We attach dies and bond wires under microscopes, on wafers and small substrates that must be hot and held still.
We need a free-standing heated vacuum wafer chuck for the bench, with a rest for the operator's hands.

1. Work: 50.8 mm wafers, supported over their whole area, and flat pieces down to 15 mm across. Hold-down of at least 1.5 N when the pump gives 50 kPa below atmosphere; it can reach 80 kPa.
2. Heat: 150 °C in normal use, 250 °C at most. From 20 to 150 °C within 5 minutes.
3. If the controller fails, heating stops before 320 °C and stays off until someone resets it by hand, without tools.
4. Hand rest: within 2 mm of the work's level, reaching at least 80 mm from the work's centre all round. Hands press there with up to 50 N; it mustn't tip. At most 45 °C with the work at 150 °C in a 22 °C room.
5. A place within reach for a 101.6 mm square chip tray, 0.5 kg loaded. Some trays have sharp corners.
6. One finger frees the work without shifting the holder on a smooth bench (friction 0.2).
7. Work surface at most 110 mm high; footprint within 350 x 230 mm, leads excluded; mass at most 3 kg, as operators slide it about all day.
8. Existing services: a 120 V controller with 2 A fuse, type K input and five-pole MIL-DTL-5015 size 14S socket; vacuum by 4 mm bore hose; nitrogen through a G1/8 fitting, to cool the housing.
9. Metal that can be touched is earthed. The cable stands a 60 N pull.
10. Our technicians can change the heating elements.
11. Volume 100 a year. Works cost under $900, tooling under $1,500 in total. The maker is a small turning and milling shop with a 250 mm lathe swing and no foundry or moulding. Finishing and sheet work are sent out.

The designer's answer:

**What the brief fixes**

The hard part is a 250 °C face a few millimetres from a hand rest, with vacuum passing between hot and cool parts. Three sums set the scale:
- Hold-down: 1.5 N at 0.05 N/mm² needs 30 mm² of suction area, inside a 15 mm circle.
- Sliding: at 2.7 kg the holder moves at 2.7 x 9.81 x 0.2 = 5.3 N. The release must need less.
- Tipping: 50 N on the hand rest must fall inside the foot.

**Decisions**

1. **A wide foot, a narrow body, a wide rest.** The base is 203.2 mm across and touches the bench out to 99.6 mm radius. The round rest ends at 98 mm, so no downward load on it can tip the holder. A foot only as wide as the 100 mm body would fail: 50 N x 48 mm = 2,400 N·mm against 26.5 N x 50 mm = 1,325 N·mm. An arm on the rest carries the tray, clear of the hands. Hands will land there all the same, and on the foot alone about 20 N on the arm's outer corner would tip the holder. So a leg stands under each outer corner, ending 1 mm above the bench so that the base still slides on its ring. With the legs, 50 N at the corner falls at most 15 mm outside the footing: 50 N x 15 mm = 750 N·mm against 26.5 N x 90 mm = 2,400 N·mm. The legs are acetal, which needs no earth.

2. **A housing cut from stock.** Casting patterns would use up the tooling money, and the seal seats would still need machining. Base and body are turned in 6061. The rest with its arm would swing over 400 mm, too much for the lathe, so it is milled from plate.

3. **A steel face on an aluminium block.** The 57.15 mm top plate is C45, 6 mm thick, lapped and nickel plated. The 19 mm block under it is 6061, which spreads heat about three times as well. A single 25 mm steel piece with the same bores and notches would store about 200 J/K, against about 150 J/K for the pair. A single aluminium piece would put the vacuum thread in metal that softens at 250 °C.

4. **Two 75 W cartridges.** Warm-up takes 152 J/K x 130 K / 150 W = 132 s before losses. One cartridge would take 264 s, which leaves almost nothing for losses. They lie 12 mm either side of the centre, which the vacuum connection occupies. Together they draw 1.25 A, inside the 2 A fuse.

5. **The stage stands on three thin legs.** A solid steatite disc under the stage, filling the same 26.8 mm, would leak 2.5 x 0.00257 x 110 / 0.0268 = 26 W at 150 °C. A 303 post, 6.35 mm across flats and 21 mm long, passes at most 16 x 35e-6 x 110 / 0.021 = 2.9 W, so three pass 8.8 W. Steatite spacers above the posts lower that. The posts' feet have 0.4 mm of radial play in the floor; the block grows 0.12 mm at their radius at 250 °C.

6. **A bright cup between stage and hands.** A polished 304 cup, 0.76 mm thick, surrounds the stage with a 2.7 mm gap. Another 0.5 mm separates it from the rest. Nitrogen enters the body and leaves through these gaps.

7. **No rubber seal where it is hot.** FKM is good for about 200 °C, so an O-ring under the plate is out. A hollow 303 bolt screws into the plate's boss on a copper washer and runs down to the cool floor. There, two O-rings seal a gallery round its waist. The bolt also clamps the stage. Two disc springs in series have 0.3 mm of travel left, against 0.10 mm of growth in the block.

8. **A cross groove for suction.** Two 13 x 1.587 mm slots give 37.7 mm², and a 15 mm piece covers them.

9. **A double poppet for release.** A plain vent would leave the pump pulling against the incoming air. A spool valve shuts the pump off, but its seals drag throughout the stroke, and the force budget is only 5.3 N. Here a stem carries an O-ring each side of a collar. The spring wedges the outer one into a cone and shuts the vent. A 3 mm push opens the vent and wedges the inner one, which shuts off the pump. The spring gives 3.3 N at rest and 4.0 N pressed. Vacuum over the full 5.3 mm seat pulls with no more than 22 mm² x 0.08 = 1.8 N, less than the spring gives at either end. A 2 kg holder would slide at 3.9 N, so more lightening would eat up the margin.

10. **Wiring in a cool bay.** Supply, earth and sensor leads drop through the 20 mm floor into a 14 mm high bay, closed by the base. Mains and thermocouple have separate terminal blocks. The block has its own earth wire, because sliding feet on an anodised floor are no reliable earth path. Rest and base are earthed only through their screws, which anodising would insulate too. So one screw in each has a bare thread and head seat, and a serrated washer under its head.

11. **An overheat cut-out that latches.** A bimetal switch on the block opens at 280 °C. A PEEK pin reaches it from under the base. The pin's lower end stays 1.5 mm above the bench, so the holder can't reset itself.

12. **Weight taken from underneath.** The ring hollow under the rest saves 0.24 kg and the base's relief another 0.25 kg. The relief also leaves an outer ring to slide on.

**Making 100 a year**

- Base: turn, drill, anodise. The earthing screw's head seat is masked.
- Body: turn, drill, mill, tap, anodise. Seal seats and earthing faces are masked, and so are the thread for the base's earthing screw and the head seat of the rest's.
- Platform: mill from both sides, with blind threads for the screws and through threads for the legs; anodise, with the earthing screw's thread masked.
- Top plate: turn, mill the cross, grind, lap, plate.
- Heater block: turn, mill, ream, tap, plate.
- Bolt, posts, legs, stem, bush, button, reset pin: turn from bar. Hexagon bar saves milling on bolt and posts.
- Cup: spin over one former, drill, polish.
- Cable clamp: saw and mill phenolic sheet.
- Label: cut from 0.3 mm aluminium sheet.
- Valve spring: coil from 0.4 mm stainless wire.
- Bought: cartridges, thermocouple, cut-out, steatite spacers and terminals, plug, cable, hose, fittings, disc springs, washers, seals, screws and warning sign. Standard sizes keep the cost down.

**Putting it together**

1. Fit O-rings to stem and bush. Drop the spring into the body, screw in the valve, press on the button.
2. Fit elbow, nitrogen barb, grommets, reset pin and terminal blocks. Clamp and connect the cable; fit the hose.
3. On the bench, screw the bolt into the top plate on its copper washer, then add the block. The bolt's head ends up inside the block's bore, out of a spanner's reach, so the bolt goes first.
4. Fit cartridges, sensor, cut-out and earth wire, then spacers, cup and posts. Add the bolt's O-rings.
5. Lower the stage while drawing its leads through the floor. Fit washer, disc springs and lock nut from below; connect the leads.
6. Fit the plug, then platform, legs, base, label and warning sign. The earthing screws of platform and base each get their serrated washer. Test earth, insulation, suction and temperature.

**Check against the brief**

| Need | Verdict |
|---|---|
| 1. Work and hold-down | Met: 57.15 mm face; 37.7 mm² x 0.05 = 1.9 N against 1.5 N, with a 15 mm piece within 1 mm of centre |
| 2. Warm-up in 5 min; 250 °C | To be tested; 132 s before losses, about 3 min estimated |
| 3. Overheat stop | Latches, resets by hand; overshoot past 280 °C to be tested |
| 4. Rest's level and reach | Met: 0.76 mm below the stage face, 2 mm allowed; 98 mm radius, 89 mm where the tray pocket begins, 80 mm needed |
| 4. 50 N without tipping | Met on the round rest, which ends at 98 mm inside a 99.6 mm foot; the arm rocks 0.6° first, then its legs hold it (750 against 2,400 N·mm) |
| 4. 45 °C | To be tested; an estimated 18 W over 0.12 m² at 10 W/m²K gives 15 K rise |
| 5. Tray | Met: 102.5 mm pocket, corners R1.3, centred 140 mm from the work; 0.5 kg gives 4.9 N x 41 mm = 200 N·mm against 26.5 N x 80 mm = 2,100 N·mm |
| 6. Release | 4.0 N spring force against 5.3 N; the seal's wedging force is to be tested |
| 7. Height, footprint, mass | Met: 95.8 mm of 110; 300 x 203 mm of 350 x 230; 2.7 kg of 3 |
| 8. Services | Met: 1.25 A on the 2 A fuse, type K sensor, 14S-5P plug, 4 mm bore hose, G1/8 port |
| 9. Earth, 60 N pull | To be tested, the cable clamp's grip too; rest and base are earthed only through their screws, one in each with bare thread and head seat and a serrated washer |
| 10. Heater change | Met, but base and platform come off, the stage lifts out, its cup comes off and new lead ends are crimped |
| 11. Cost and tooling | Not costed; prices for parts and tooling must be set against $900 and $1,500 before release. The 203.2 mm base fits the 250 mm lathe |

**Trade-offs and open points**

- About 20 N on the arm's outer corner rocks the holder by some 0.6° before the leg there meets the bench. The arm is for the tray, but hands will lean on it, so we must ask the buyer whether this rocking disturbs bonding. If it does, the legs' 1 mm gap must shrink. The legs add about 25 g.
- Work that doesn't cover the whole cross leaks and isn't held reliably.
- The 6061 block slowly loses strength at 250 °C. It carries no vacuum, but its threads need inspection when heaters are changed. They also hold the cut-out and the earth screw, so their grip after long heating is to be tested before release.
- Nitrogen cools the housing; it doesn't blanket the work.
- The hot face is open, with its edge 3.9 mm from the rest, and a hand can slide onto it. A ridge tall enough to stop the hand would break the brief's 2 mm and block the bonding tools, so the rest carries a hot-surface warning sign (ISO 7010 W017) behind the opening, where it shows between the hands. It warns, but doesn't stop a hand. The burn hazard is unsolved: the buyer has yet to be asked whether a lift-off guard may stand higher than 2 mm.

design.py (build123d, millimetres) builds the pieces and their assembly, and ends with product, the parts list, where each made piece names the folder of its shop programs. Its other words: bodies: what moves as one, the first standing still; joins: how the copies of a body hold; joints: a tree, each at 0 in the pose drawn; after: joints that move first; flexible: thin and springy; stops: copies that meet at the end of a range; followers: pushed along until they touch; springs: their two ends; cables: drawn only; order: each copy with the way it comes from, and how far; show: about six seconds of the product at work; along: threaded on before the wire is fixed; tube: a soft hose that may be pinched shut; in_place: wound, tied or threaded where it sits; carries: the load of its use; yearly: how many are made in a year; spec: the ratings, loads, sizes and flows of such a product; harnesses: wires and cables with their ends, holds and runs, cut to length. Part 1 of 2:

FILE: design.py
"""Heated vacuum wafer chuck: a bench work holder with hand rest, tray arm and release button."""
from itertools import pairwise
from math import cos, radians, sin, tan

from build123d import *


# Base, body and platform
BASE_D, BASE_T, BASE_ROUND, BASE_HEEL = 203.2, 10, 5, 2
RELIEF_D, RELIEF_H, TAIL_ROOM_D, TAIL_ROOM_H = 170, 4, 20, 3  # it slides on its outer ring; a pocket clears the bolt's tail
BODY_D, BODY_H = 100, 74
ROOM_D, SKIRT_D, FLOOR_UNDER, FLOOR_TOP = 88, 83, 10.5, 34  # raised floor
BAY_D, BAY_HUB, BAY_H, WIRE_HOLE = 82.5, 16, 14, 8  # all leads drop through the floor and end in the cool bay under it
SCREW_SINK_D, SCREW_SINK_H, KEY_HOLE = 8, 6.5, 4.5  # the platform screws are sunk in the floor; a key reaches the plate screws through it
PLATFORM_D, PLATFORM_T, PLATFORM_ROUND, OPENING_D = 196, 12.5, 6, 65
ARM_L, ARM_W, ARM_CORNER = 198, 115, 8
TRAY, TRAY_H, TRAY_CORNER = 102.5, 4.5, 1.3  # nest for a 101.6 mm waffle tray, whose corners may be sharp
TRAY_X = ARM_W / 2 - ARM_L
LEG_D, LEG_INSET, LEG_GAP = 12, 13, 1  # legs under the arm's outer corners stop it tipping; they clear the bench, so the base slides freely
STUB_D, STUB_L, STUB_ROOT, STUB_RELIEF = 8, 7.8, 6.7, 1.4  # each leg's M8x1 end stays below the nest's floor
REGISTER_D, REGISTER_H = BODY_D + 0.2, 1.5  # centres the platform on the body
HUB_D, HOLLOW_D, HOLLOW_H = 110, 172, 6.5  # hollowed underneath, which keeps the weight low down
CABLE_H, HOSE_H, GROMMET_WALL = 40, 52, 1.5
CABLE_D, HOSE_D, HOSE_BORE, COIL_R, MARKER_D, MARKER_L = 5, 7, 4, 27, 7, 9
WALL_HOLES = [(CABLE_D + 2 * GROMMET_WALL, CABLE_H), (HOSE_D + 2 * GROMMET_WALL, HOSE_H)]
PURGE_H, PURGE_R, PURGE_FACE, PURGE_D, PURGE_PITCH = 50, 49.2, 15.875, 9.728, 0.907  # G1/8 port for gas that cools the housing
LABEL_H, LABEL_W, LABEL_T, LABEL_FROM, LABEL_ARC = 20, 25, 0.3, 140, 60
SIGN_R, SIGN_CORNER, SIGN_Y = 14.4, 1.5, 50  # hot-surface sign on the rest, behind the opening
EDGE, LEAD_IN, RAMP = 0.3, 0.5, tan(radians(30))

# Stage
STAGE_D, PLATE_T = 57.15, 6  # wafer chuck for 50.8 mm wafers
PLATE_BOSS_D, PLATE_BOSS_H = 14.8, 8  # takes the hollow bolt, so that the hot part of the vacuum line is steel
CROSS_L, CROSS_W, CROSS_H, CROSS_TURN, SUCTION_D = 13, 1.587, 0.5, 35, 1.5
BLOCK_T, BLOCK_BORE = 19, PLATE_BOSS_D + 0.2
HEATER_BORE, HEATER_L, HEATER_X, HEATER_H, HEATER_END = 6.35, 38.1, 12, 12, 16  # 1/4 in cartridges
NOTCH_W, NOTCH_H, NOTCH_Y, NOTCH_CORNER = 13, 15.8, 13, 3.3  # room for their leads
SENSOR_D, SENSOR_L, SENSOR_THREAD = 3, 16, 6
HEAD_SINK_D, HEAD_SINK_H, CONE_H = 7.5, 3.2, 0.7  # the plate screws' spring washers take up the block's growth
SHIELD_D, SHIELD_T, SHIELD_H, SHIELD_CORNER, LEAD_HOLE = 62.5, 0.76, 28.5, 3, 7
POST_AF, POST_H, STUD_D, STUD_L, STUD_NECK = 6.35, 21, 3, 11.5, 2.3  # each post's M3 stud holds shield and spacer to the block
SPIGOT_D, SPIGOT_H, SPIGOT_TIP, SPIGOT_HOLE = 4, 4, 1, (4.8, 5)  # its foot slides on the floor as the block grows
SPACER_D, SPACER_BORE, SPACER_H = 6, 3.2, 5

# Cut-out, and the insulating pin that resets it from under the base
CUTOUT_D, CUTOUT_H, TAB_PITCH, TAB_L, KNOB_D, KNOB_H, KNOB_TRAVEL = 16, 11, 13, 7, 3.5, 3, 1
RESET_D, RESET_HOLE, RESET_GAP, CLIP_ROOT, CLIP_GROOVE = 5, 5.5, 1.5, 4, 0.8

# Hollow bolt, measured from the seal face of its hexagon
BOLT_D, BOLT_PITCH, BOLT_THREAD, BOLT_SHANK, BOLT_L, TAIL_D = 8, 1, 8.5, 59.5, 72.5, 6
HEAD_AF, HEAD_H, SOCKET_AF, SOCKET_H = 12.7, 5, 3, 3  # a key in the tail holds it against the lock nut
GUIDE_D, BOLT_ROOT, BOLT_BORE, WAIST_W, SEAL_STEP, SUMP = 8, 6.45, 3, 2.6, 4.5, 2.5
GALLERY_D, GALLERY_W = 9.2, 4  # ramped recess in the guide: the lower O-ring passes the cross hole without touching it
COPPER_T, WASHER_T, DISC_H = 1, 1.6, 0.85  # each disc spring is 1.0 high when free
GROOVE_W, PLAY = 1.3, 0.05  # for O-rings of 1 mm cord

# Release valve, along its axis, outward from the spot face: a double poppet, with an O-ring each side of the stem's collar.
# The spring wedges the outer ring into the bush's cone and shuts the vent; a finger wedges the inner one into the body's and shuts off the pump
VALVE_TURN, VALVE_H, BUTTON_D, BUTTON_T = 238, 24, 16, 3.5
BUTTON_Z, BUTTON_L, BOSS_D, BOSS_BORE, TRAVEL = 8.5, 6, 8, 3, 3
SPOT_R, SPOT_D, GLAND_D, GLAND_H = 45.5, 20, 17, 2.2
CHAMBER_D, CHAMBER_H, SPRING_BORE, SPRING_FLOOR = 15, 19, 4.2, 38
SEAT_D = 5.3  # mouth of both cones; the collar stops the squeeze at 22%
PASSAGE_D, PASSAGE_DROP, PORT_R = 3.5, 5.2, 13
BUSH_D, BUSH_PITCH, BUSH_THREAD, BUSH_NECK, BUSH_BORE = 16, 1, 11, 14.7, 4
BUSH_AF, BUSH_HEAD, FLANGE_D, FLANGE_T = 10, 4.5, SPOT_D - 0.1, 1.5  # the flange centres it, and a socket has room round the sunk hexagon
STEM_D, STEM_ROOT, COLLAR_D, COLLAR_T, LAND, PIP_D, PIP_L = BUSH_BORE - PLAY, 3.1, 6.8, 1.5, 0.7, 2.6, 2
VENT_W, VENT_FLOOR = 1.587, 0.8  # the vent is a groove along the stem
KNURL_D, KNURL_L, BOSS_DEPTH = BOSS_BORE + 0.1, 4, 4.4  # the stem's knurled end, pressed into the button
SPRING_D, SPRING_WIRE, SPRING_COILS, SPRING_FREE = 3.6, 0.4, 30, 34.5
COLLAR = CHAMBER_H - TRAVEL
BUSH_L = COLLAR - COLLAR_T
NOSE = COLLAR + GROOVE_W + LAND
SPRING_L = SPRING_FLOOR - NOSE
STEM_SEALS = [GROOVE_W / 2 - BUSH_L, -GROOVE_W / 2 - COLLAR]

# Cable clamp, terminal blocks and elbow
CLAMP_L, CLAMP_W, CLAMP_T, CLAMP_PITCH, CLAMP_Y = 24, 8, CABLE_H - FLOOR_TOP, 15, -36
CLAMP_GROOVE, CLAMP_GAP = 4.763, 4.5  # the closed clamp takes 15% off the cable's section
TERMINAL_L, TERMINAL_W, TERMINAL_H, TERMINAL_FOOT, POLE_PITCH, POLE_H, POLE_SUNK = 20, 17, 12.5, 6, 11, 5, 2
ELBOW_TURN, ELBOW_H, BARB_L, LUG_T, LOCK_T = 282, 16, 13, 0.8, 0.5

# Heights over the bench
Z_FLOOR = BASE_T + FLOOR_TOP
Z_UNDER, Z_BAY = BASE_T + FLOOR_UNDER, BASE_T + BAY_H
Z_CABLE, Z_HOSE = BASE_T + CABLE_H, BASE_T + HOSE_H
Z_PLATFORM = BASE_T + BODY_H - REGISTER_H
Z_SHIELD = Z_FLOOR + POST_H
Z_BLOCK = Z_SHIELD + SHIELD_T + SPACER_H
Z_PLATE = Z_BLOCK + BLOCK_T
Z_BOLT = Z_PLATE - PLATE_BOSS_H - COPPER_T
Z_DISCS = Z_UNDER - WASHER_T - DISC_H
WAIST = BASE_T + VALVE_H - PASSAGE_DROP - Z_BOLT
BOLT_SEALS = [WAIST + SEAL_STEP, WAIST - SEAL_STEP]
RESET_TRAVEL = RESET_GAP + KNOB_TRAVEL
RESET_END, RESET_TIP = RELIEF_H - RESET_TRAVEL - Z_FLOOR, Z_BLOCK - CUTOUT_H - KNOB_H - RESET_GAP - Z_FLOOR


def polar(r, angle):
    return r * cos(radians(angle)), r * sin(radians(angle))


# Hole patterns
# The first base screw and the first platform screw earth those pieces: thread and head seat are masked from anodising
BASE_SCREWS = [polar((BODY_D + SKIRT_D) / 4, a) for a in (30, 150, 270)]
PLATFORM_SCREWS = [polar(37, a) for a in (90, 210, 330)]
POSTS = [polar(23, a) for a in (90, 210, 330)]
LEGS = [(LEG_INSET - ARM_L, s * (ARM_W / 2 - LEG_INSET)) for s in (1, -1)]
CLAMP_SCREWS = [(s * CLAMP_PITCH / 2, CLAMP_Y) for s in (1, -1)]
PLATE_SCREWS = [(0, s * 14) for s in (1, -1)]
SET_SCREWS = [(s * HEATER_X, -5) for s in (1, -1)]
LEAD_HOLES = [(s * HEATER_X, 21) for s in (1, -1)]
PORT = polar(PORT_R, VALVE_TURN)
SENSOR, CUTOUT, BLOCK_EARTH, BOND_HOLE = (-21, 0), (19, 4), (-20, 12), (-10, -1)
BODY_EARTHS = [(21, -29), (-23, 26)]
TERMINALS = [(26.5, 50), (22, 207)]  # radius and angle: mains, thermocouple
TERMINAL_SCREWS = [polar(*at) for at in TERMINALS]
CABLE_DROP, HEATER_DROP, BOND_DROP, SENSOR_DROP = DROPS = [(0, -22), (-11, 19), (-13, 4), (-27, 9)]
SHIELD_HOLES = [(10, [(0, 0)]), (3.4, POSTS + PLATE_SCREWS), (LEAD_HOLE, [*LEAD_HOLES, BOND_HOLE]), (11, [SENSOR]), (CUTOUT_D + 1.5, [CUTOUT])]
BASE_HOLES = [(4.5, BASE_SCREWS), (RESET_HOLE + 0.5, [CUTOUT])]
FLOOR_HOLES = [(4.5, PLATFORM_SCREWS), (KEY_HOLE, PLATE_SCREWS), (RESET_HOLE, [CUTOUT]), (WIRE_HOLE, DROPS)]

# Tapped holes: thread, its depth, core drill, its depth
TAP_BASE, TAP_PLATFORM, TAP_FLOOR = (4, 8, 3.3, 10), (4, 7.6, 3.3, 8.7), (4, 10, 3.3, FLOOR_TOP - BAY_H)
TAP_PORT, TAP_PLATE, TAP_BOSS, TAP_TERMINAL = (5, 5.5, 4.2, 9), (3, 4.3, 2.5, 5.1), (BOLT_D, 9, BOLT_D - BOLT_PITCH, 10.6), (3, 7, 2.5, 8.5)
TAP_SET, TAP_CUTOUT, TAP_BLOCK, TAP_SENSOR = (4, 10.5, 3.3, HEATER_H), (4, 7, 3.3, 8.5), (3, 7, 2.5, 8.5), (6, 7.5, 5, 9.5)

VALVE = Plane((*polar(SPOT_R, VALVE_TURN), VALVE_H), x_dir=(0, 0, 1), z_dir=(*polar(1, VALVE_TURN), 0))
PURGE = Plane((0, PURGE_R, PURGE_H), x_dir=(1, 0, 0), z_dir=(0, 1, 0))
BARB = Plane((*PORT, Z_FLOOR + ELBOW_H), x_dir=(0, 0, -1), z_dir=(*polar(1, ELBOW_TURN), 0))
UP, DOWN = (Align.CENTER, Align.CENTER, Align.MIN), (Align.CENTER, Align.CENTER, Align.MAX)
CUT = Mode.SUBTRACT


def turned(*outline):
    """The outline of (diameter, z) corners, revolved about z."""
    with BuildPart() as solid:
        with BuildSketch(Plane.XZ):
            Polygon(*[(d / 2, z) for d, z in outline], align=None)
        revolve(axis=Axis.Z)
    return solid.part


def ring(d, bore, z0, z1):
    return turned((bore, z0), (d, z0), (d, z1), (bore, z1))


def hexagon(af, z0, z1):
    with BuildPart() as solid:
        with BuildSketch(Plane.XY.offset(z0)):
            RegularPolygon(af / 2, 6, major_radius=False)
        extrude(amount=z1 - z0)
    return solid.part


def drill_point(d):
    return d / 2 / tan(radians(59))


def drilled(d, depth):
    return turned((0, 0), (0, -depth - drill_point(d)), (d, -depth), (d, 0))


def stepped_hole(d, depth, core, core_depth):
    """Drilled, then tapped or reamed to d."""
    return turned((0, 0), (0, -core_depth - drill_point(core)), (core, -core_depth), (core, -depth), (d, -depth), (d, 0))


def cone_depth(mouth, bore):
    return (mouth - bore) / 2 / RAMP


def above(spots, z):
    return [Pos(x, y, z) for x, y in spots]


def below(spots, z=0):
    return [Pos(x, y, z) * Rot(180, 0, 0) for x, y in spots]


def make_base():
    with BuildPart() as base:
        Cylinder(BASE_D / 2, BASE_T, align=UP)
        fillet(base.edges().sort_by(Axis.Z)[-1], BASE_ROUND)
        fillet(base.edges().sort_by(Axis.Z)[0], BASE_HEEL)
        Cylinder(RELIEF_D / 2, RELIEF_H, align=UP, mode=CUT)
        with Locations((0, 0, BASE_T)):
            Hole(TAIL_ROOM_D / 2, TAIL_ROOM_H)
        for d, spots in BASE_HOLES:
            with Locations(spots):
                Hole(d / 2)
    return base.part


def make_platform():
    with BuildPart() as platform:
        with BuildSketch() as outline:
            Circle(PLATFORM_D / 2)
            Rectangle(ARM_L, ARM_W, align=(Align.MAX, Align.CENTER))
            fillet(outline.vertices().filter_by(lambda v: v.X < 0), ARM_CORNER)
        extrude(amount=PLATFORM_T)
        fillet(platform.edges().filter_by(Plane.XY), PLATFORM_ROUND)
        with BuildSketch(Plane.XY.offset(PLATFORM_T)), Locations((TRAY_X, 0)):
            RectangleRounded(TRAY, TRAY, TRAY_CORNER)
        extrude(amount=-TRAY_H, mode=CUT)
        Hole(OPENING_D / 2)
        Cylinder(REGISTER_D / 2, REGISTER_H, align=UP, mode=CUT)
        add(ring(HOLLOW_D, HUB_D, 0, HOLLOW_H), mode=CUT)
        with Locations(below(PLATFORM_SCREWS, REGISTER_H)):
            add(stepped_hole(*TAP_PLATFORM), mode=CUT)
        with Locations(LEGS):
            Hole(STUB_D / 2)
    return platform.part


def make_leg():
    """Hangs from z = 0, the platform's underside; its threaded end screws into the platform."""
    foot = LEG_GAP - Z_PLATFORM
    return turned((0, foot), (LEG_D - 2, foot), (LEG_D, foot + 1), (LEG_D, 0), (STUB_ROOT, 0), (STUB_ROOT, STUB_RELIEF), (STUB_D, STUB_RELIEF),
                  (STUB_D, STUB_L - LEAD_IN), (STUB_D - 2 * LEAD_IN, STUB_L), (0, STUB_L))


GALLERY = [(d, VALVE_H - PASSAGE_DROP + side * (GALLERY_W / 2 + cone_depth(GALLERY_D, d))) for side in (-1, 1) for d in (GALLERY_D, GUIDE_D)[::side]]


def make_body():
    with BuildPart() as body:
        add(turned((SKIRT_D, 0), (BODY_D, 0), (BODY_D, BODY_H), (ROOM_D, BODY_H), (ROOM_D, FLOOR_TOP), (GUIDE_D + 4 * EDGE, FLOOR_TOP),
                   (GUIDE_D, FLOOR_TOP - 2 * LEAD_IN), *GALLERY[::-1], (GUIDE_D, FLOOR_UNDER), (SKIRT_D, FLOOR_UNDER)))
        add(ring(BAY_D, BAY_HUB, 0, BAY_H), mode=CUT)
        for d, spots in FLOOR_HOLES:
            with Locations(spots):
                Hole(d / 2)
        with Locations(above(DROPS, FLOOR_TOP) + below(DROPS, BAY_H)):
            Cone(WIRE_HOLE / 2, WIRE_HOLE / 2 + LEAD_IN, LEAD_IN, align=DOWN, mode=CUT)
        with Locations(above(PLATFORM_SCREWS, BAY_H)):
            Cylinder(SCREW_SINK_D / 2, SCREW_SINK_H, align=UP, mode=CUT)
        with Locations(above(POSTS, FLOOR_TOP)):
            add(drilled(*SPIGOT_HOLE), mode=CUT)
        for places, tap in ((below(BASE_SCREWS) + below(BODY_EARTHS, BAY_H), TAP_BASE), (below(TERMINAL_SCREWS, BAY_H), TAP_TERMINAL),
                            (above(CLAMP_SCREWS, FLOOR_TOP), TAP_FLOOR), (above([PORT], FLOOR_TOP), TAP_PORT)):
            with Locations(places):
                add(stepped_hole(*tap), mode=CUT)
        for d, z in WALL_HOLES:
            with Locations(Plane.XZ * Pos(0, z)):
                Cylinder(d / 2, BODY_D, align=UP, mode=CUT)
        with Locations(PURGE):
            CounterBoreHole(PURGE_D / 2, PURGE_FACE / 2, 0, BODY_D - ROOM_D)
        with Locations(VALVE):
            add(turned((0, BUTTON_Z), (SPOT_D, BUTTON_Z), (SPOT_D, 0), (GLAND_D + 2 * EDGE, 0), (GLAND_D, -LEAD_IN), (GLAND_D, -GLAND_H), (BUSH_D, -GLAND_H),
                       (BUSH_D, -BUSH_THREAD - 2), (CHAMBER_D, -BUSH_THREAD - 2), (CHAMBER_D, -CHAMBER_H), (SEAT_D, -CHAMBER_H),
                       (SPRING_BORE, -CHAMBER_H - cone_depth(SEAT_D, SPRING_BORE)), (SPRING_BORE, -SPRING_FLOOR), (0, -SPRING_FLOOR)), mode=CUT)
            with Locations((-PASSAGE_DROP, 0)):  # from the valve chamber to the bolt's waist
                Cylinder(PASSAGE_D / 2, SPOT_R, align=DOWN, mode=CUT)
    return body.part


def make_top_plate():
    with BuildPart() as plate:
        Cylinder(STAGE_D / 2, PLATE_T, align=UP)
        chamfer(plate.edges().sort_by(Axis.Z)[-1], EDGE)
        Cylinder(PLATE_BOSS_D / 2, PLATE_BOSS_H, align=DOWN)
        with BuildSketch(Plane.XY.offset(PLATE_T)):
            SlotOverall(CROSS_L, CROSS_W, rotation=CROSS_TURN)
            SlotOverall(CROSS_L, CROSS_W, rotation=CROSS_TURN + 90)
        extrude(amount=-CROSS_H, mode=CUT)
        Hole(SUCTION_D / 2)
        for places, (thread, depth, core, core_depth) in (below(PLATE_SCREWS), TAP_PLATE), (below([(0, 0)], -PLATE_BOSS_H), TAP_BOSS):
            with Locations(places):
                CounterBoreHole(core / 2, thread / 2, depth, core_depth)
    return plate.part


def make_heater_block():
    with BuildPart() as block:
        Cylinder(STAGE_D / 2, BLOCK_T, align=UP)
        Hole(BLOCK_BORE / 2)
        with BuildSketch(Plane.XZ), Locations((HEATER_X, HEATER_H), (-HEATER_X, HEATER_H)):
            Circle(HEATER_BORE / 2)
        extrude(amount=STAGE_D, both=True, mode=CUT)
        with BuildSketch(), Locations((HEATER_X, NOTCH_Y), (-HEATER_X, NOTCH_Y)):
            RectangleRounded(NOTCH_W, STAGE_D / 2, NOTCH_CORNER, align=(Align.CENTER, Align.MIN))
        extrude(amount=NOTCH_H, mode=CUT)
        with Locations(below(PLATE_SCREWS)):
            CounterBoreHole(3.4 / 2, HEAD_SINK_D / 2, HEAD_SINK_H)
        for spots, tap in (SET_SCREWS, TAP_SET), ([CUTOUT], TAP_CUTOUT), ([*POSTS, BLOCK_EARTH], TAP_BLOCK), ([SENSOR], TAP_SENSOR):
            with Locations(below(spots)):
                add(stepped_hole(*tap), mode=CUT)
        with Locations(below([SENSOR])):
            add(drilled(SENSOR_D + 0.1, SENSOR_L + 0.5), mode=CUT)
    return block.part


def make_heat_shield():
    with BuildPart() as shield:
        Cylinder(SHIELD_D / 2 + SHIELD_T, SHIELD_H, align=UP)
        fillet(shield.edges().sort_by(Axis.Z)[0], SHIELD_CORNER + SHIELD_T)
        offset(amount=-SHIELD_T, openings=shield.faces().sort_by(Axis.Z)[-1])
        for d, spots in SHIELD_HOLES:
            with Locations(spots):
                Hole(d / 2)
    return shield.part


BOLT_OUTLINE = [(TAIL_D - 1.4, -BOLT_L), (TAIL_D, 0.7 - BOLT_L), (TAIL_D, -BOLT_SHANK), (GUIDE_D - 1, -BOLT_SHANK), (GUIDE_D - PLAY, 1 - BOLT_SHANK), (GUIDE_D - PLAY, -HEAD_H)]
BOLT_NOSE = [(BOLT_D - 1.4, BOLT_THREAD), (BOLT_D, BOLT_THREAD - 0.7), (BOLT_D, 0)]
BOLT_GROOVES = [(TAIL_D - 1.3, -BOLT_SHANK - 1, 2), (BOLT_ROOT, WAIST, WAIST_W), *[(BOLT_ROOT, z, GROOVE_W) for z in BOLT_SEALS], (BOLT_D - 1.3, 1.4, 1.6)]
BOLT_DEPTH = BOLT_THREAD - WAIST + SUMP


def make_hollow_bolt():
    with BuildPart() as bolt:
        add(turned((0, -BOLT_L), *BOLT_OUTLINE, *BOLT_NOSE[::-1], (0, BOLT_THREAD)))
        add(hexagon(HEAD_AF, -HEAD_H, 0))
        for root, z, width in BOLT_GROOVES:
            add(ring(HEAD_AF, root, z - width / 2, z + width / 2), mode=CUT)
        with Locations((0, 0, BOLT_THREAD)):
            add(drilled(BOLT_BORE, BOLT_DEPTH), mode=CUT)
        with Locations(below([(0, 0)], -BOLT_L)):
            add(drilled(SOCKET_AF - 0.1, SOCKET_H + 0.5), mode=CUT)
            add(hexagon(SOCKET_AF, -SOCKET_H, 0), mode=CUT)
        with Locations(Plane.YZ * Pos(0, WAIST)):
            Hole(1.5 / 2)
    return bolt.part


POST_FOOT = [(SPIGOT_D - 2 * SPIGOT_TIP, -SPIGOT_H), (SPIGOT_D, SPIGOT_TIP - SPIGOT_H), (SPIGOT_D, 0)]
POST_STUD = [(STUD_NECK, POST_H + STUD_L), (STUD_D, POST_H + STUD_L - LEAD_IN), (STUD_D, POST_H)]


def make_post():
    with BuildPart() as post:
        add(turned((0, -SPIGOT_H), *POST_FOOT, *POST_STUD[::-1], (0, POST_H + STUD_L)))
        add(hexagon(POST_AF, 0, POST_H))
        add(ring(POST_AF, STUD_NECK, POST_H + SPACER_H - GROOVE_W, POST_H + SPACER_H), mode=CUT)
    return post.part


RESET_OUTLINE = [(RESET_D - 2 * LEAD_IN, RESET_TIP), (RESET_D, RESET_TIP - LEAD_IN), (RESET_D, RESET_END + LEAD_IN), (RESET_D - 2 * LEAD_IN, RESET_END)]


def make_reset_pin():
    with BuildPart() as pin:
        add(turned((0, RESET_TIP), *RESET_OUTLINE, (0, RESET_END)))
        add(ring(RESET_HOLE, CLIP_ROOT, 0, CLIP_GROOVE), mode=CUT)
    return pin.part


STEM_TIP = BUTTON_Z + KNURL_L
STEM_OUTER = [(KNURL_D - 2 * EDGE, STEM_TIP), (KNURL_D, STEM_TIP - LEAD_IN), (KNURL_D, BUTTON_Z), (STEM_D, BUTTON_Z), (STEM_D, -BUSH_L), (COLLAR_D, -BUSH_L)]
STEM_INNER = [(PIP_D - 2 * EDGE, -NOSE - PIP_L), (PIP_D, LEAD_IN - NOSE - PIP_L), (PIP_D, -NOSE), (STEM_D, -NOSE), (STEM_D, -COLLAR), (COLLAR_D, -COLLAR)]
VENT_END = GROOVE_W + EDGE + VENT_W / 2 - BUSH_L


def make_valve_stem():
    with BuildPart() as stem:
        add(turned((0, -NOSE - PIP_L), *STEM_INNER, *STEM_OUTER[::-1], (0, STEM_TIP)))
        for z in STEM_SEALS:
            add(ring(SEAT_D, STEM_ROOT, z - GROOVE_W / 2, z + GROOVE_W / 2), mode=CUT)
        with BuildSketch(Plane.YZ.offset(VENT_FLOOR)):
            SlotCenterPoint((0, BUSH_HEAD), (0, VENT_END), VENT_W)
        extrude(amount=STEM_D, mode=CUT)
    return stem.part


BUSH_OUTSIDE = [(BUSH_NECK, -BUSH_L), (BUSH_NECK, -BUSH_THREAD), (BUSH_D, 0.7 - BUSH_THREAD), (BUSH_D, 0), (FLANGE_D, 0)]
BUSH_SEAT = [(SEAT_D, -BUSH_L), (BUSH_BORE, cone_depth(SEAT_D, BUSH_BORE) - BUSH_L)]


def make_valve_bush():
    with BuildPart() as bush:
        add(turned((0, -BUSH_L), *BUSH_OUTSIDE, (FLANGE_D, FLANGE_T), (0, FLANGE_T)))
        add(hexagon(BUSH_AF, FLANGE_T, BUSH_HEAD))
        add(ring(GLAND_D, BUSH_NECK, -GLAND_H, 0), mode=CUT)
        add(turned((0, -BUSH_L), *BUSH_SEAT, (BUSH_BORE, BUSH_HEAD - EDGE), (BUSH_BORE + 2 * EDGE, BUSH_HEAD), (0, BUSH_HEAD)), mode=CUT)
    return bush.part


def make_button():
    with BuildPart() as button:
        Cylinder(BOSS_D / 2, BUTTON_L, align=UP)
        with Locations((0, 0, BUTTON_L)):
            Cylinder(BUTTON_D / 2, BUTTON_T, align=DOWN)
        fillet(button.edges().sort_by(Axis.Z)[-1], 2 * EDGE)
        Hole(BOSS_BORE / 2, BOSS_DEPTH)
    return button.part


def make_valve_spring():
    return ring(SPRING_D, SPRING_D - 2 * SPRING_WIRE, 0, SPRING_L)  # the room that the coil fills


def make_cable_clamp():
    with BuildPart() as clamp:
        Box(CLAMP_L, CLAMP_W, CLAMP_T, align=DOWN)
        with Locations((0, 0, (CLAMP_GROOVE - CLAMP_GAP) / 2)):
            Cylinder(CLAMP_GROOVE / 2, CLAMP_W, rotation=(90, 0, 0), mode=CUT)
        with GridLocations(CLAMP_PITCH, 0, 2, 1):
            Hole(4.5 / 2)
    return clamp.part


def make_label():
    with BuildPart() as label:
        with BuildSketch(Plane.XZ), Locations((BODY_D / 2, 0)):
            Rectangle(LABEL_T, LABEL_W, align=Align.MIN)
        revolve(axis=Axis.Z, revolution_arc=LABEL_ARC)
    return label.part


# Bought parts
def make_screw(d, length, button=False):
    head_d, head_h, key = ({3: (5.7, 1.65, 2), 4: (7.6, 2.2, 2.5)} if button else {3: (5.5, 3, 2.5), 4: (7, 4, 3)})[d]
    with BuildPart() as screw:
        Cylinder(head_d / 2, head_h, align=UP)
        fillet(screw.edges().sort_by(Axis.Z)[-1], 0.8 * head_h if button else EDGE)
        Cylinder(d / 2, length, align=DOWN)
        add(hexagon(key, head_h / 2, head_h), mode=CUT)
    return screw.part


def make_hot_sign():
    with BuildPart() as sign:
        with BuildSketch() as outline:
            Polygon(*[polar(SIGN_R, a) for a in (90, 210, 330)], align=None)
            fillet(outline.vertices(), SIGN_CORNER)
        extrude(amount=LABEL_T)
    return sign.part


def make_set_screw():
    with BuildPart() as screw:
        Cylinder(2, 8, align=DOWN)
        chamfer(screw.edges().sort_by(Axis.Z)[0], 0.5)
        add(hexagon(2, -2, 0), mode=CUT)
    return screw.part


def make_nut():
    with BuildPart() as nut:
        add(hexagon(10, 0, 5.2))
        add(turned((0, 5.2), (9.4, 5.2), (8, 7), (0, 7)))
        Hole(TAIL_D / 2)
    return nut.part


def make_disc_spring(d, bore, thickness, height):
    return turned((d, 0), (bore, height - thickness), (bore, height), (d, thickness))


def make_o_ring(bore, cord):
    return Torus((bore + cord) / 2, cord / 2)


def make_cartridge_heater():
    return Cylinder((HEATER_BORE - PLAY) / 2, HEATER_L, align=UP)


def make_thermocouple():
    with BuildPart() as sensor:
        Cylinder(SENSOR_D / 2, SENSOR_L, align=DOWN)
        Cylinder(3, SENSOR_THREAD, align=DOWN)  # M6
        add(hexagon(8, 0, 3))
        Cylinder(2.5, 7, align=UP)
    return sensor.part


def make_cutout():
    with BuildPart() as cutout:
        Cylinder(2, 5.5, align=DOWN)  # M4
        add(hexagon(13, 0, 3))
        add(ring(CUTOUT_D, 0, 3, CUTOUT_H))
        with Locations((0, 0, CUTOUT_H)):
            Hole(KNOB_D / 2 + 0.1, KNOB_H + KNOB_TRAVEL)
            with GridLocations(0, TAB_PITCH, 1, 2):
                Box(4.8, 0.5, TAB_L, align=UP)
    return cutout.part


def make_e_clip():
    with BuildPart() as clip:
        with BuildSketch():
            Circle(4.5)
            Circle(CLIP_ROOT / 2, mode=CUT)
            Rectangle(5, 3.3, align=(Align.MIN, Align.CENTER), mode=CUT)
        extrude(amount=0.7)
    return clip.part


def make_terminal_block():
    with BuildPart() as block:
        Box(TERMINAL_L, TERMINAL_W, TERMINAL_H, align=UP)
        fillet(block.edges().filter_by(Axis.Z), 1)
        with Locations((0, 0, TERMINAL_H)):
            CounterBoreHole(1.7, 3, TERMINAL_H - TERMINAL_FOOT)
            with GridLocations(POLE_PITCH, TERMINAL_W / 2, 2, 2):
                Hole(2.2, 3)
        with Locations(Plane.XZ * Pos(0, POLE_H)), Locations((0, 0, TERMINAL_W / 2), (0, 0, -TERMINAL_W / 2)), GridLocations(POLE_PITCH, 0, 2, 1):
            Hole(2, POLE_SUNK)
    return block.part


def barb(root):
    """Hose tail for 4 mm bore, from z = root."""
    return turned((0, root), (4.3, root), (4.3, BARB_L - 4), (5, BARB_L - 4), (3.6, BARB_L), (0, BARB_L))


def make_elbow():
    with BuildPart() as elbow:
        Cylinder(2.5, 4, align=DOWN)  # M5
        add(hexagon(8, 0, 10))
        Cylinder(3.5, ELBOW_H + 3.5, align=UP)
        with Locations(Plane.YZ * Pos(0, ELBOW_H)):
            add(barb(0))
            Cylinder(1.2, BARB_L, align=UP, mode=CUT)
        with Locations((0, 0, ELBOW_H + 1.5)):
            Cylinder(1.3, ELBOW_H + 6, align=DOWN, mode=CUT)
    return elbow.part


def make_purge_barb():
    with BuildPart() as fitting:
        Cylinder(PURGE_D / 2, 7, align=DOWN)
        add(hexagon(14, 0, 5))
        with Locations((0, 0, 5)):
            add(barb(0))
        Hole(1.25)
    return fitting.part


def make_hose_clip():
    with BuildPart() as clip:
        with BuildSketch():
            Circle(HOSE_D / 2 + 0.4)
            Rectangle(HOSE_D / 2 + 2.5, 3, align=(Align.MIN, Align.CENTER))
            Circle(HOSE_D / 2 - 0.1, mode=CUT)
        extrude(amount=5)
    return clip.part


def make_grommet(d, grip=0):
    hole = d + 2 * GROMMET_WALL
    rim = hole + 2.5
    return turned((d - grip, 1.5), (rim, 1.5), (rim, 0), (hole, 0), (hole, -6.3), (rim, -6.3), (rim, -7.8), (d - grip, -7.8))


def make_lead_grommet():
    bore, rim = LEAD_HOLE - 2, LEAD_HOLE + 1.6
    return turned((bore, -1), (rim, -1), (rim, 0), (LEAD_HOLE, 0), (LEAD_HOLE, SHIELD_T), (rim, SHIELD_T), (rim, SHIELD_T + 1), (bore, SHIELD_T + 1))


def knurl(d, z, width, count, slant):
    # The furrows of a knurled band run one way only
    with BuildPart() as furrows:
        with Locations((0, 0, z)), PolarLocations(d / 2, count), Locations(Rot(slant, 0, 45)):
            Box(0.55, 0.55, width)
    return furrows.part


# Plug: MIL-DTL-5015, shell 14S, five size 16 pins, 7/8-20 coupling; z runs from its mouth to the cable
PLUG_L, CUP_Z, SADDLE_Z, SADDLE_W, EAR_X, EAR_Y, PLUG_PINS = 43, 16, 35.5, 7, 14, 3, PolarLocations(4, 5).locations


def make_coupling_ring():
    with BuildPart() as coupling:
        add(turned((22.2, 0), (26.5, 0), (27.5, 0.5), (27.5, 8), (29, 8.7), (29, 11.8), (28.2, 12.2), (29, 12.6), (29, 16), (28, 16.5), (28, 19),
                   (19, 19), (19, 17), (22.2, 17)))
        add(knurl(29, 10.2, 3.2, 48, 30), mode=CUT)
        add(knurl(29, 14.3, 3.6, 48, -30), mode=CUT)
        with Locations((0, 0, 4.5)), PolarLocations(13, 3, start_angle=262):  # for locking wire
            Cylinder(1.1, 6, rotation=(0, 90, 0), mode=CUT)
    return coupling.part


def make_plug_shell():
    with BuildPart() as shell:
        add(turned((14, 2), (17, 2), (17, 14), (21.5, 14), (21.5, 17), (19, 17), (19, 19), (23, 19), (23, 31), (19, 31), (19, 32), (14, 32)))
        add(knurl(23, 26, 4.5, 40, -30), mode=CUT)
    return shell.part


def make_plug_insert():
    with BuildPart() as insert:
        add(ring(14, 0, 10, CUP_Z - 0.5))
        with Locations(PLUG_PINS):
            Hole(0.8, PLUG_L)
    return insert.part


def make_plug_pin(earth=False):
    """The earth pin leads the others, and a strap bonds it to the shell"""
    with BuildPart() as pin:
        Cylinder(0.8, CUP_Z - (2.5 if earth else 4), align=DOWN)
        if earth:
            with Locations((0, 0, -0.5)):
                Box(2.95, 1.5, 0.5, align=(Align.MIN, Align.CENTER, Align.MIN))
    return pin.part


def make_plug_clamp():
    with BuildPart() as clamp:
        with BuildSketch(Plane.XZ):
            SlotCenterToCenter(2 * EAR_X, SADDLE_W - 0.5)
        extrude(amount=EAR_Y, both=True)
        Cylinder(11, SADDLE_W)
        Hole(6.5)
        with Locations(Plane.XZ), GridLocations(2 * EAR_X, 0, 2, 1):
            Box(10, SADDLE_W, 1.2, mode=CUT)
            Hole(1.5)
    return clamp.part


def make_plug_screw():
    with BuildPart() as screw:
        Cylinder(2.7, 2.6, align=UP)
        fillet(screw.edges().sort_by(Axis.Z)[-1], 1)
        Cylinder(1.5, 15, align=DOWN)
        with Locations((0, 0, 1.6)):
            Box(6, 0.8, 1, align=UP, mode=CUT)
    return screw.part


def make_plug_bushing():
    return turned((CABLE_D, 32), (13, 32), (13, 39), (17, 39), (17, PLUG_L - 1), (15, PLUG_L), (CABLE_D, PLUG_L))


def make_hose():
    coil = Plane((97, -94, 23.2), x_dir=(5, -6, -5), z_dir=(5, -4, 9.8))
    turns = [coil.from_local_coords((*polar(COIL_R + r, 150 - a), z)) for a in range(0, 1111, 30) for r, z in [polar(5.4, 315 + a * 3 / 4)]]
    start, bend = [BARB.from_local_coords((0, 0, z)) for z in (4, BARB_L)]
    last, tip = coil.from_local_coords((4, 26, 10)), coil.from_local_coords((31, 16, 14))
    lay = Spline(bend, (0, -42, Z_HOSE), (0, -51, Z_HOSE), (6, -66, 58), (25, -75, 48), (58, -70, 33), *turns, last, tip,
                 tangents=[BARB.z_dir, (tip - last).normalized()], tangent_scalars=[1, 1])
    with BuildPart() as hose:
        with BuildLine():
            Line(start, bend)
            for a, b in pairwise(n / 44 for n in range(45)):
                Spline(lay @ a, lay @ b, tangents=[lay % a, lay % b])
        with BuildSketch(BARB.offset(4)):
            Circle(HOSE_D / 2)
            Circle(HOSE_BORE / 2, mode=CUT)
        sweep()
    return hose.part


def make_rubber_band():
    with BuildPart() as band:
        for z, slant, high, wide in (-5, 7, 15.8, 19.2), (0, -3, 15.2, 18), (5, 4, 15.8, 19.2):  # three wraps
            with BuildSketch(Plane.XY.offset(z).rotated((slant, 0, 0))):
                RectangleRounded(high + 2, wide + 2, 6.5)
                RectangleRounded(high, wide, 5.5, mode=CUT)
            extrude(amount=3.5, both=True)
    return band.part

# Places
AT_VALVE = Pos(0, 0, BASE_T) * VALVE.location
PLUG = Plane((4, -109.5, 16.1), x_dir=(2, 1, 0), z_dir=(-1, 2, 4)).location * Rot(0, 0, -8)
BAND = Plane((-1, -140, 8.9), x_dir=(0, 0, 1), z_dir=(*polar(1, -29), 0)).location
AT_CABLE, AT_HOSE = [Pos(0, -BODY_D / 2, z) * Rot(90, 0, 0) for z in (Z_CABLE, Z_HOSE)]
AT_PURGE = Pos(0, 0, BASE_T) * PURGE.location
AT_MAINS, AT_SENSOR = [Rot(0, 0, a) * Pos(r, 0, Z_BAY) * Rot(180, 0, 0) for r, a in TERMINALS]
AT_PINS = [PLUG * at * Pos(0, 0, CUP_Z) for at in PLUG_PINS]

if __name__ == "__main__":
    post, spacer, clamp, heater, set_screw = make_post(), ring(SPACER_D, SPACER_BORE, 0, SPACER_H), make_cable_clamp(), make_cartridge_heater(), make_set_screw()
    assembly = Compound(children=[
        Location() * make_base(),  # Base-1
        Pos(0, 0, BASE_T) * make_body(),  # Body-1
        Pos(0, 0, Z_PLATFORM) * make_platform(),  # Platform-1
        *[at * make_leg() for at in above(LEGS, Z_PLATFORM)],  # Leg
        Pos(0, SIGN_Y, Z_PLATFORM + PLATFORM_T) * make_hot_sign(),  # Hot sign-1
        *[at * make_screw(4, 12, button=True) for at in below(BASE_SCREWS[:1], RELIEF_H - LOCK_T) + below(BASE_SCREWS[1:], RELIEF_H)],  # Base screw
        *[at * ring(7, 4.3, 0, LOCK_T) for at in below(PLATFORM_SCREWS[:1], Z_BAY + SCREW_SINK_H)],  # Rest lock washer
        *[at * make_screw(4, 60) for at in below(PLATFORM_SCREWS[:1], Z_BAY + SCREW_SINK_H - LOCK_T) + below(PLATFORM_SCREWS[1:], Z_BAY + SCREW_SINK_H)],  # Platform screw
        Pos(0, 0, BASE_T + LABEL_H) * Rot(0, 0, LABEL_FROM) * make_label(),  # Label-1
        *[at * post for at in above(POSTS, Z_FLOOR)],  # Post
        Pos(0, 0, Z_SHIELD) * make_heat_shield(),  # Heat shield-1
        *[at * make_lead_grommet() for at in above([*LEAD_HOLES, BOND_HOLE], Z_SHIELD)],  # Lead grommet
        *[at * spacer for at in above(POSTS, Z_SHIELD + SHIELD_T)],  # Spacer
        Pos(0, 0, Z_BLOCK) * make_heater_block(),  # Heater block-1
        Pos(0, 0, Z_PLATE) * make_top_plate(),  # Top plate-1
        *[at * make_disc_spring(7, 3.2, 0.6, CONE_H) for at in below(PLATE_SCREWS, Z_BLOCK + HEAD_SINK_H)],  # Plate washer
        *[at * make_screw(3, 20) for at in below(PLATE_SCREWS, Z_BLOCK + HEAD_SINK_H - CONE_H)],  # Plate screw
        *[Pos(x, HEATER_END, Z_BLOCK + HEATER_H) * Rot(90, 0, 0) * heater for x in (HEATER_X, -HEATER_X)],  # Cartridge heater
        *[at * set_screw for at in below(SET_SCREWS, Z_BLOCK + HEATER_H - (HEATER_BORE - PLAY) / 2 - 8)],  # Set screw
        *[at * make_thermocouple() for at in below([SENSOR], Z_BLOCK)],  # Thermocouple
        *[at * make_cutout() for at in below([CUTOUT], Z_BLOCK)],  # Thermal cutout
        Pos(*CUTOUT, Z_BLOCK - CUTOUT_H) * Cylinder(KNOB_D / 2, 2 * KNOB_H),  # Cutout knob-1
        Pos(*CUTOUT, Z_FLOOR) * make_reset_pin(),  # Reset pin-1
        Pos(*CUTOUT, Z_FLOOR) * make_e_clip(),  # Reset clip-1
        *[at * make_screw(3, 6, button=True) for at in below([BLOCK_EARTH], Z_BLOCK - LUG_T - LOCK_T)],  # Block earth screw
        *[at * ring(6, 3.2, 0, LOCK_T) for at in below([BLOCK_EARTH], Z_BLOCK - LUG_T)],  # Block lock washer
        *[at * ring(8, 4.3, 0, LOCK_T) for at in below(BODY_EARTHS, Z_BAY - LUG_T) + below(BASE_SCREWS[:1], RELIEF_H)],  # Earth lock washer
        *[at * make_screw(4, 8, button=True) for at in below(BODY_EARTHS, Z_BAY - LUG_T - LOCK_T)],  # Earth screw
        AT_MAINS * make_terminal_block(),  # Mains terminal block-1
        AT_SENSOR * make_terminal_block(),  # Sensor terminal block-1
        *[at * make_screw(3, 12) for at in below(TERMINAL_SCREWS, Z_BAY - TERMINAL_FOOT)],  # Terminal screw
        Pos(0, 0, Z_BOLT) * make_hollow_bolt(),  # Hollow bolt-1
        Pos(0, 0, Z_BOLT) * ring(12, BOLT_D + 0.2, 0, COPPER_T),  # Copper washer-1
        *[Pos(0, 0, Z_BOLT + z) * make_o_ring(6, 1) for z in BOLT_SEALS],  # Bolt O-ring
        Pos(0, 0, Z_UNDER - WASHER_T) * ring(12, 6.4, 0, WASHER_T),  # Stage washer-1
        *[Pos(0, 0, Z_DISCS) * Rot(turn, 0, 0) * make_disc_spring(12.5, 6.2, 0.7, DISC_H) for turn in (0, 180)],  # Disc spring
        Pos(0, 0, Z_DISCS - DISC_H) * Rot(180, 0, 0) * make_nut(),  # Stage nut-1
        AT_VALVE * make_valve_bush(),  # Valve bush-1
        AT_VALVE * Pos(0, 0, -GLAND_H / 2) * make_o_ring(14.5, 1.5),  # Bush O-ring-1
        AT_VALVE * make_valve_stem(),  # Valve stem-1
        *[AT_VALVE * Pos(0, 0, z) * make_o_ring(3, 1) for z in (0.5 - BUSH_L, -0.5 - COLLAR)],  # Stem O-ring
        AT_VALVE * Pos(0, 0, -SPRING_FLOOR) * make_valve_spring(),  # Valve spring-1
        AT_VALVE * Pos(0, 0, BUTTON_Z) * make_button(),  # Button-1
        Pos(*PORT, Z_FLOOR) * Rot(0, 0, ELBOW_TURN) * make_elbow(),  # Elbow-1
        AT_PURGE * ring(14, 10.2, 0, COPPER_T),  # Purge washer-1
        AT_PURGE * Pos(0, 0, COPPER_T) * make_purge_barb(),  # Purge barb-1
        Location() * make_hose(),  # Hose-1
        BARB.location * Pos(0, 0, 4) * Rot(0, 0, -90) * make_hose_clip(),  # Hose clip-1
        AT_CABLE * make_grommet(CABLE_D),  # Grommet-1
        AT_HOSE * make_grommet(HOSE_D, grip=0.3),  # Hose grommet-1
        AT_CABLE * Pos(0, 0, 1.5) * ring(MARKER_D, CABLE_D, 0, MARKER_L),  # Cable marker-1
        *[Pos(0, CLAMP_Y, Z_CABLE) * Rot(turn, 0, 0) * clamp for turn in (0, 180)],  # Cable clamp
        *[at * make_screw(4, 20, button=True) for at in above(CLAMP_SCREWS, Z_CABLE + CLAMP_T)],  # Clamp screw
        PLUG * make_plug_shell(),  # Plug shell-1
        PLUG * make_coupling_ring(),  # Plug ring-1
        PLUG * make_plug_insert(),  # Plug insert-1
        *[at * make_plug_pin() for at in AT_PINS[:2]],  # Plug pin
        *[at * make_plug_pin() for at in AT_PINS[2:4]],  # Plug sensor pin
        AT_PINS[4] * make_plug_pin(earth=True),  # Plug earth pin-1
        PLUG * Pos(0, 0, SADDLE_Z) * make_plug_clamp(),  # Plug clamp-1
        *[PLUG * Rot(0, 0, turn) * Pos(-EAR_X, -EAR_Y, SADDLE_Z) * Rot(90, 0, 0) * make_plug_screw() for turn in (0, 180)],  # Plug screw
        PLUG * make_plug_bushing(),  # Plug bushing-1
        BAND * make_rubber_band(),  # Rubber band-1
    ])


def point(place, z, x=0, y=0):
    return list((place * Pos(x, y, z)).position)


def copies(name, count):
    return [f"{name}-{n + 1}" for n in range(count)]


def put(names, way, travel):
    return {"put": [names] if isinstance(names, str) else names, "from": way, "travel": travel}


def made(folder, material, finish):
    return {"folder": folder, "material": material, "finish": finish}


def thread(d, pitch, z0, z1, male=True, at=(0, 0)):
    return {"male": male, "d": d, "pitch": pitch, "from": [*at, z0], "to": [*at, z1]}


def strand(layer, side, heading):
    """One of the six strands of the hank, which cross in the rubber band in three layers."""
    return {"by": "Rubber band-1", "at": list(BAND.position + Vector(*polar(side * 2.6, heading + 90), layer * 5.1)), "along": [*polar(1, heading), 0]}


def terminal(copy, place, side, by, **more):
    """The two wire entries on one side of a terminal block."""
    return {"on": copy, "by": by, "at": point(place, POLE_H, y=side * (TERMINAL_W / 2 - POLE_SUNK)), "out": list(side * Plane(place).y_dir),
            "row": list(Plane(place).x_dir), "pitch": POLE_PITCH, "fitted_in_place": True, **more}


def lug(screw, size, at, heading):
    return {"on": screw, "by": f"ring {size}", "at": at, "out": [*polar(1, heading), 0], "row": BOTTOM, "after": screw, "fitted_in_place": True}


def flag(side):
    return {"on": "Thermal cutout-1", "by": "flag", "at": [CUTOUT[0] - 2.4, CUTOUT[1] + side * TAB_PITCH / 2, Z_BLOCK - CUTOUT_H - 4], "out": [-1, 0, 0], "fitted_in_place": True}


TOP, BOTTOM, BACK, FORE = [0, 0, 1], [0, 0, -1], [0, 1, 0], [0, -1, 0]
OUT, PLUG_AXIS = list(VALVE.z_dir), list(Plane(PLUG).z_dir)
ALUMINIUM, BLACK = "aluminium 6061-T6", "#24272b anodised aluminium"
CUTOUT_UNIT = "ceramic bimetal thermal cut-out, opens at 280 C, reset by hand, trip-free, 250 V 10 A, M4 stud, tabs 4.8"
PLUG_UNIT = "circular plug MIL-DTL-5015 14S-5P with cable clamp, 200 V 13 A, crimp contacts, two of type K, leading earth contact"
PLUG_PARTS = ["Plug shell-1", "Plug ring-1", "Plug insert-1", "Plug clamp-1", "Plug bushing-1", "Plug earth pin-1",
              *copies("Plug pin", 2), *copies("Plug sensor pin", 2), *copies("Plug screw", 2)]

STRANDS = {"band 1": strand(-1, 1, -55), "band 2": strand(0, -1, 0), "band 3": strand(0, 1, 4),
           "band 4": strand(1, 1, -8), "band 5": strand(-1, -1, -55), "band 6": strand(1, -1, -22)}
# Free lengths from hold to hold; each loop keeps the cable's least bend radius
HANK = [108, [-8, -79, 40], [-21, -99, 24], [-18, -121, 8], "band 1",
        165, [20, -170, 3], [46, -183, 3], [59, -159, 3], [30, -144, 6], "band 2",
        178, [-36, -148, 3], [-70, -132, 3], [-62, -103, 3], [-35, -122, 5], "band 3",
        200, [30, -128, 3], [55, -103, 3], [80, -104, 4], [74, -130, 7], [40, -139, 12], "band 4",
        165, [-45, -130, 12], [-64, -108, 11], [-48, -91, 13], [-28, -108, 9], "band 5",
        222, [11, -168, 3], [15, -197, 3], [38, -216, 3], [61, -190, 3], [45, -155, 11], "band 6",
        232, [-48, -133, 20], [-74, -115, 30], [-81, -92, 42], [-70, -68, 57], [-45, -61, 70], [-19, -74, 72]]
VOLTS, WATTS = 120, 150  # two cartridges in parallel behind the cut-out; switch and 2 A fuse belong to the separate controller
AMPS = WATTS / VOLTS
CORES = [(1, "L", "0.5 mm2", "black", AMPS, "mains.1"), (2, "N", "0.5 mm2", "white", AMPS, "mains.2"),
         (3, "TC+", "0.22 mm2", "yellow", 0, "sensor.1"), (4, "TC-", "0.22 mm2", "red", 0, "sensor.2"), (5, "PE", "0.5 mm2", "green-yellow", 0, "earth.1")]

product = {
    "name": "Heated vacuum wafer chuck",
    "yearly": 100,
    "pieces": {
        "Base": made("base", ALUMINIUM, BLACK),
        "Body": made("body", ALUMINIUM, BLACK) | {"threads": [
            {"male": False, "d": BUSH_D, "pitch": BUSH_PITCH, "from": point(VALVE.location, -GLAND_H), "to": point(VALVE.location, -BUSH_THREAD - 2)}]},
        "Platform": made("platform", ALUMINIUM, BLACK) | {"threads": [thread(STUB_D, 1, 0, PLATFORM_T - TRAY_H, False, at) for at in LEGS]},
        "Leg": made("leg", "acetal (POM)", "black plastic") | {"threads": [thread(STUB_D, 1, STUB_RELIEF, STUB_L)]},
        "Top plate": made("top_plate", "steel C45", "#9a8a76 nickel") | {"threads": [thread(BOLT_D, BOLT_PITCH, -PLATE_BOSS_H, TAP_BOSS[1] - PLATE_BOSS_H, False)]},
        "Heater block": made("heater_block", ALUMINIUM, "nickel") | {"threads": [thread(STUD_D, 0.5, 0, TAP_BLOCK[1], False, at) for at in POSTS]},
        "Heat shield": made("heat_shield", "stainless steel 304", "polished stainless steel"),
        "Hollow bolt": made("hollow_bolt", "stainless steel 303", "stainless steel") | {"threads": [
            thread(BOLT_D, BOLT_PITCH, 2.2, BOLT_THREAD), thread(TAIL_D, 1, -BOLT_SHANK - 2, -BOLT_L)]},
        "Post": made("post", "stainless steel 303", "stainless steel") | {"threads": [thread(STUD_D, 0.5, POST_H + SPACER_H, POST_H + STUD_L)]},
        "Reset pin": made("reset_pin", "PEEK", "#b8a888 plastic"),
        "Valve stem": made("valve_stem", "stainless steel 303", "stainless steel"),
        "Valve bush": made("valve_bush", ALUMINIUM, BLACK) | {"threads": [thread(BUSH_D, BUSH_PITCH, -GLAND_H, -BUSH_THREAD)]},
        "Valve spring": made("valve_spring", "stainless steel 304", "stainless steel"),
        "Button": made("button", "acetal (POM)", "white plastic"),
        "Cable clamp": made("cable_clamp", "phenolic laminate", "brown plastic"),
        "Label": made("label", "aluminium 1050-H14", "aluminium"),
        "Base screw": {"bought": "ISO7380 M4x12"},
        "Platform screw": {"bought": "ISO4762 M4x60"},
        "Plate screw": {"bought": "ISO4762 M3x20", "material": "stainless steel 304"},
        "Plate washer": {"bought": "conical spring washer DIN 6796 3.2 x 7 x 0.6, free height 0.85", "material": "stainless spring steel 301", "finish": "stainless steel"},
        "Set screw": {"bought": "ISO4026 M4x8", "material": "stainless steel 304"},
        "Block earth screw": {"bought": "ISO7380 M3x6", "material": "stainless steel 304"},
        "Earth screw": {"bought": "ISO7380 M4x8"},
        "Earth lock washer": {"bought": "serrated lock washer DIN 6798 A 4.3", "material": "stainless spring steel 301", "finish": "stainless steel"},
        "Block lock washer": {"bought": "serrated lock washer DIN 6798 A 3.2", "material": "stainless spring steel 301", "finish": "stainless steel"},
        "Rest lock washer": {"bought": "serrated safety washer for cap screws, 4.3 x 7 x 0.5", "material": "stainless spring steel 301", "finish": "stainless steel"},
        "Hot sign": {"bought": "hot-surface warning label ISO 7010 W017, 25 mm, laminated vinyl", "material": "PVC", "finish": "#f2c200 plastic"},
        "Clamp screw": {"bought": "ISO7380 M4x20"},
        "Terminal screw": {"bought": "ISO4762 M3x12"},
        "Reset clip": {"bought": "DIN6799 4"},
        "Spacer": {"bought": "steatite spacer 6 x 3.2 x 5, ends ground", "material": "ceramic steatite", "finish": "white ceramic"},
        "Mains terminal block": {"bought": "steatite screw terminal block, 2 poles, 2.5 mm2, 250 V 16 A", "material": "ceramic steatite", "finish": "white ceramic"},
        "Sensor terminal block": {"bought": "steatite thermocouple terminal block, 2 poles of type K alloys", "material": "ceramic steatite", "finish": "white ceramic"},
        "Stage washer": {"bought": "ISO7089 M6"},
        "Stage nut": {"bought": "ISO7040 M6"},
        "Disc spring": {"bought": "disc spring DIN 2093 A 12.5 x 6.2 x 0.7, free height 1.0", "material": "stainless spring steel 301", "finish": "stainless steel"},
        "Copper washer": {"bought": "sealing washer DIN 7603 A 8 x 12 x 1", "material": "copper", "finish": "copper"},
        "Purge washer": {"bought": "sealing washer DIN 7603 A 10 x 14 x 1", "material": "copper", "finish": "copper"},
        "Bolt O-ring": {"bought": "ORING 6x1", "material": "rubber FKM"},
        "Stem O-ring": {"bought": "ORING 3x1", "material": "rubber FKM"},  # 60 Shore A, greased
        "Bush O-ring": {"bought": "ORING 14.5x1.5", "material": "rubber FKM"},
        "Cartridge heater": {"bought": "cartridge heater 1/4 x 1.5 in, 120 V 75 W, mica-glass leads for 450 C", "material": "stainless steel 304", "finish": "stainless steel", "grams": 7},
        "Thermocouple": {"bought": "screw-in thermocouple type K, M6, tip 3 mm, insulated junction, glass-braid leads", "material": "stainless steel 304", "finish": "stainless steel", "grams": 5,
                         "threads": [thread(6, 1, 0, -SENSOR_THREAD)]},
        "Thermal cutout": {"bought": CUTOUT_UNIT, "material": "ceramic steatite", "finish": "white ceramic", "grams": 7, "threads": [thread(4, 0.7, 0, -5.5)]},
        "Cutout knob": {"bought": CUTOUT_UNIT, "material": "ceramic steatite", "finish": "white ceramic"},
        "Elbow": {"bought": "long swivel elbow M5 with sealing ring, barb for 4 mm hose", "material": "brass C360", "finish": "brass", "threads": [thread(5, 0.8, 0, -4)]},
        "Purge barb": {"bought": "hose barb G1/8 for 4 mm hose", "material": "brass C360", "finish": "brass", "threads": [thread(PURGE_D, PURGE_PITCH, 0, -7)]},
        "Hose": {"bought": "silicone hose 7 x 4, 735 long", "material": "silicone", "finish": "#9db8a8 rubber", "flexible": True, "tube": HOSE_D},
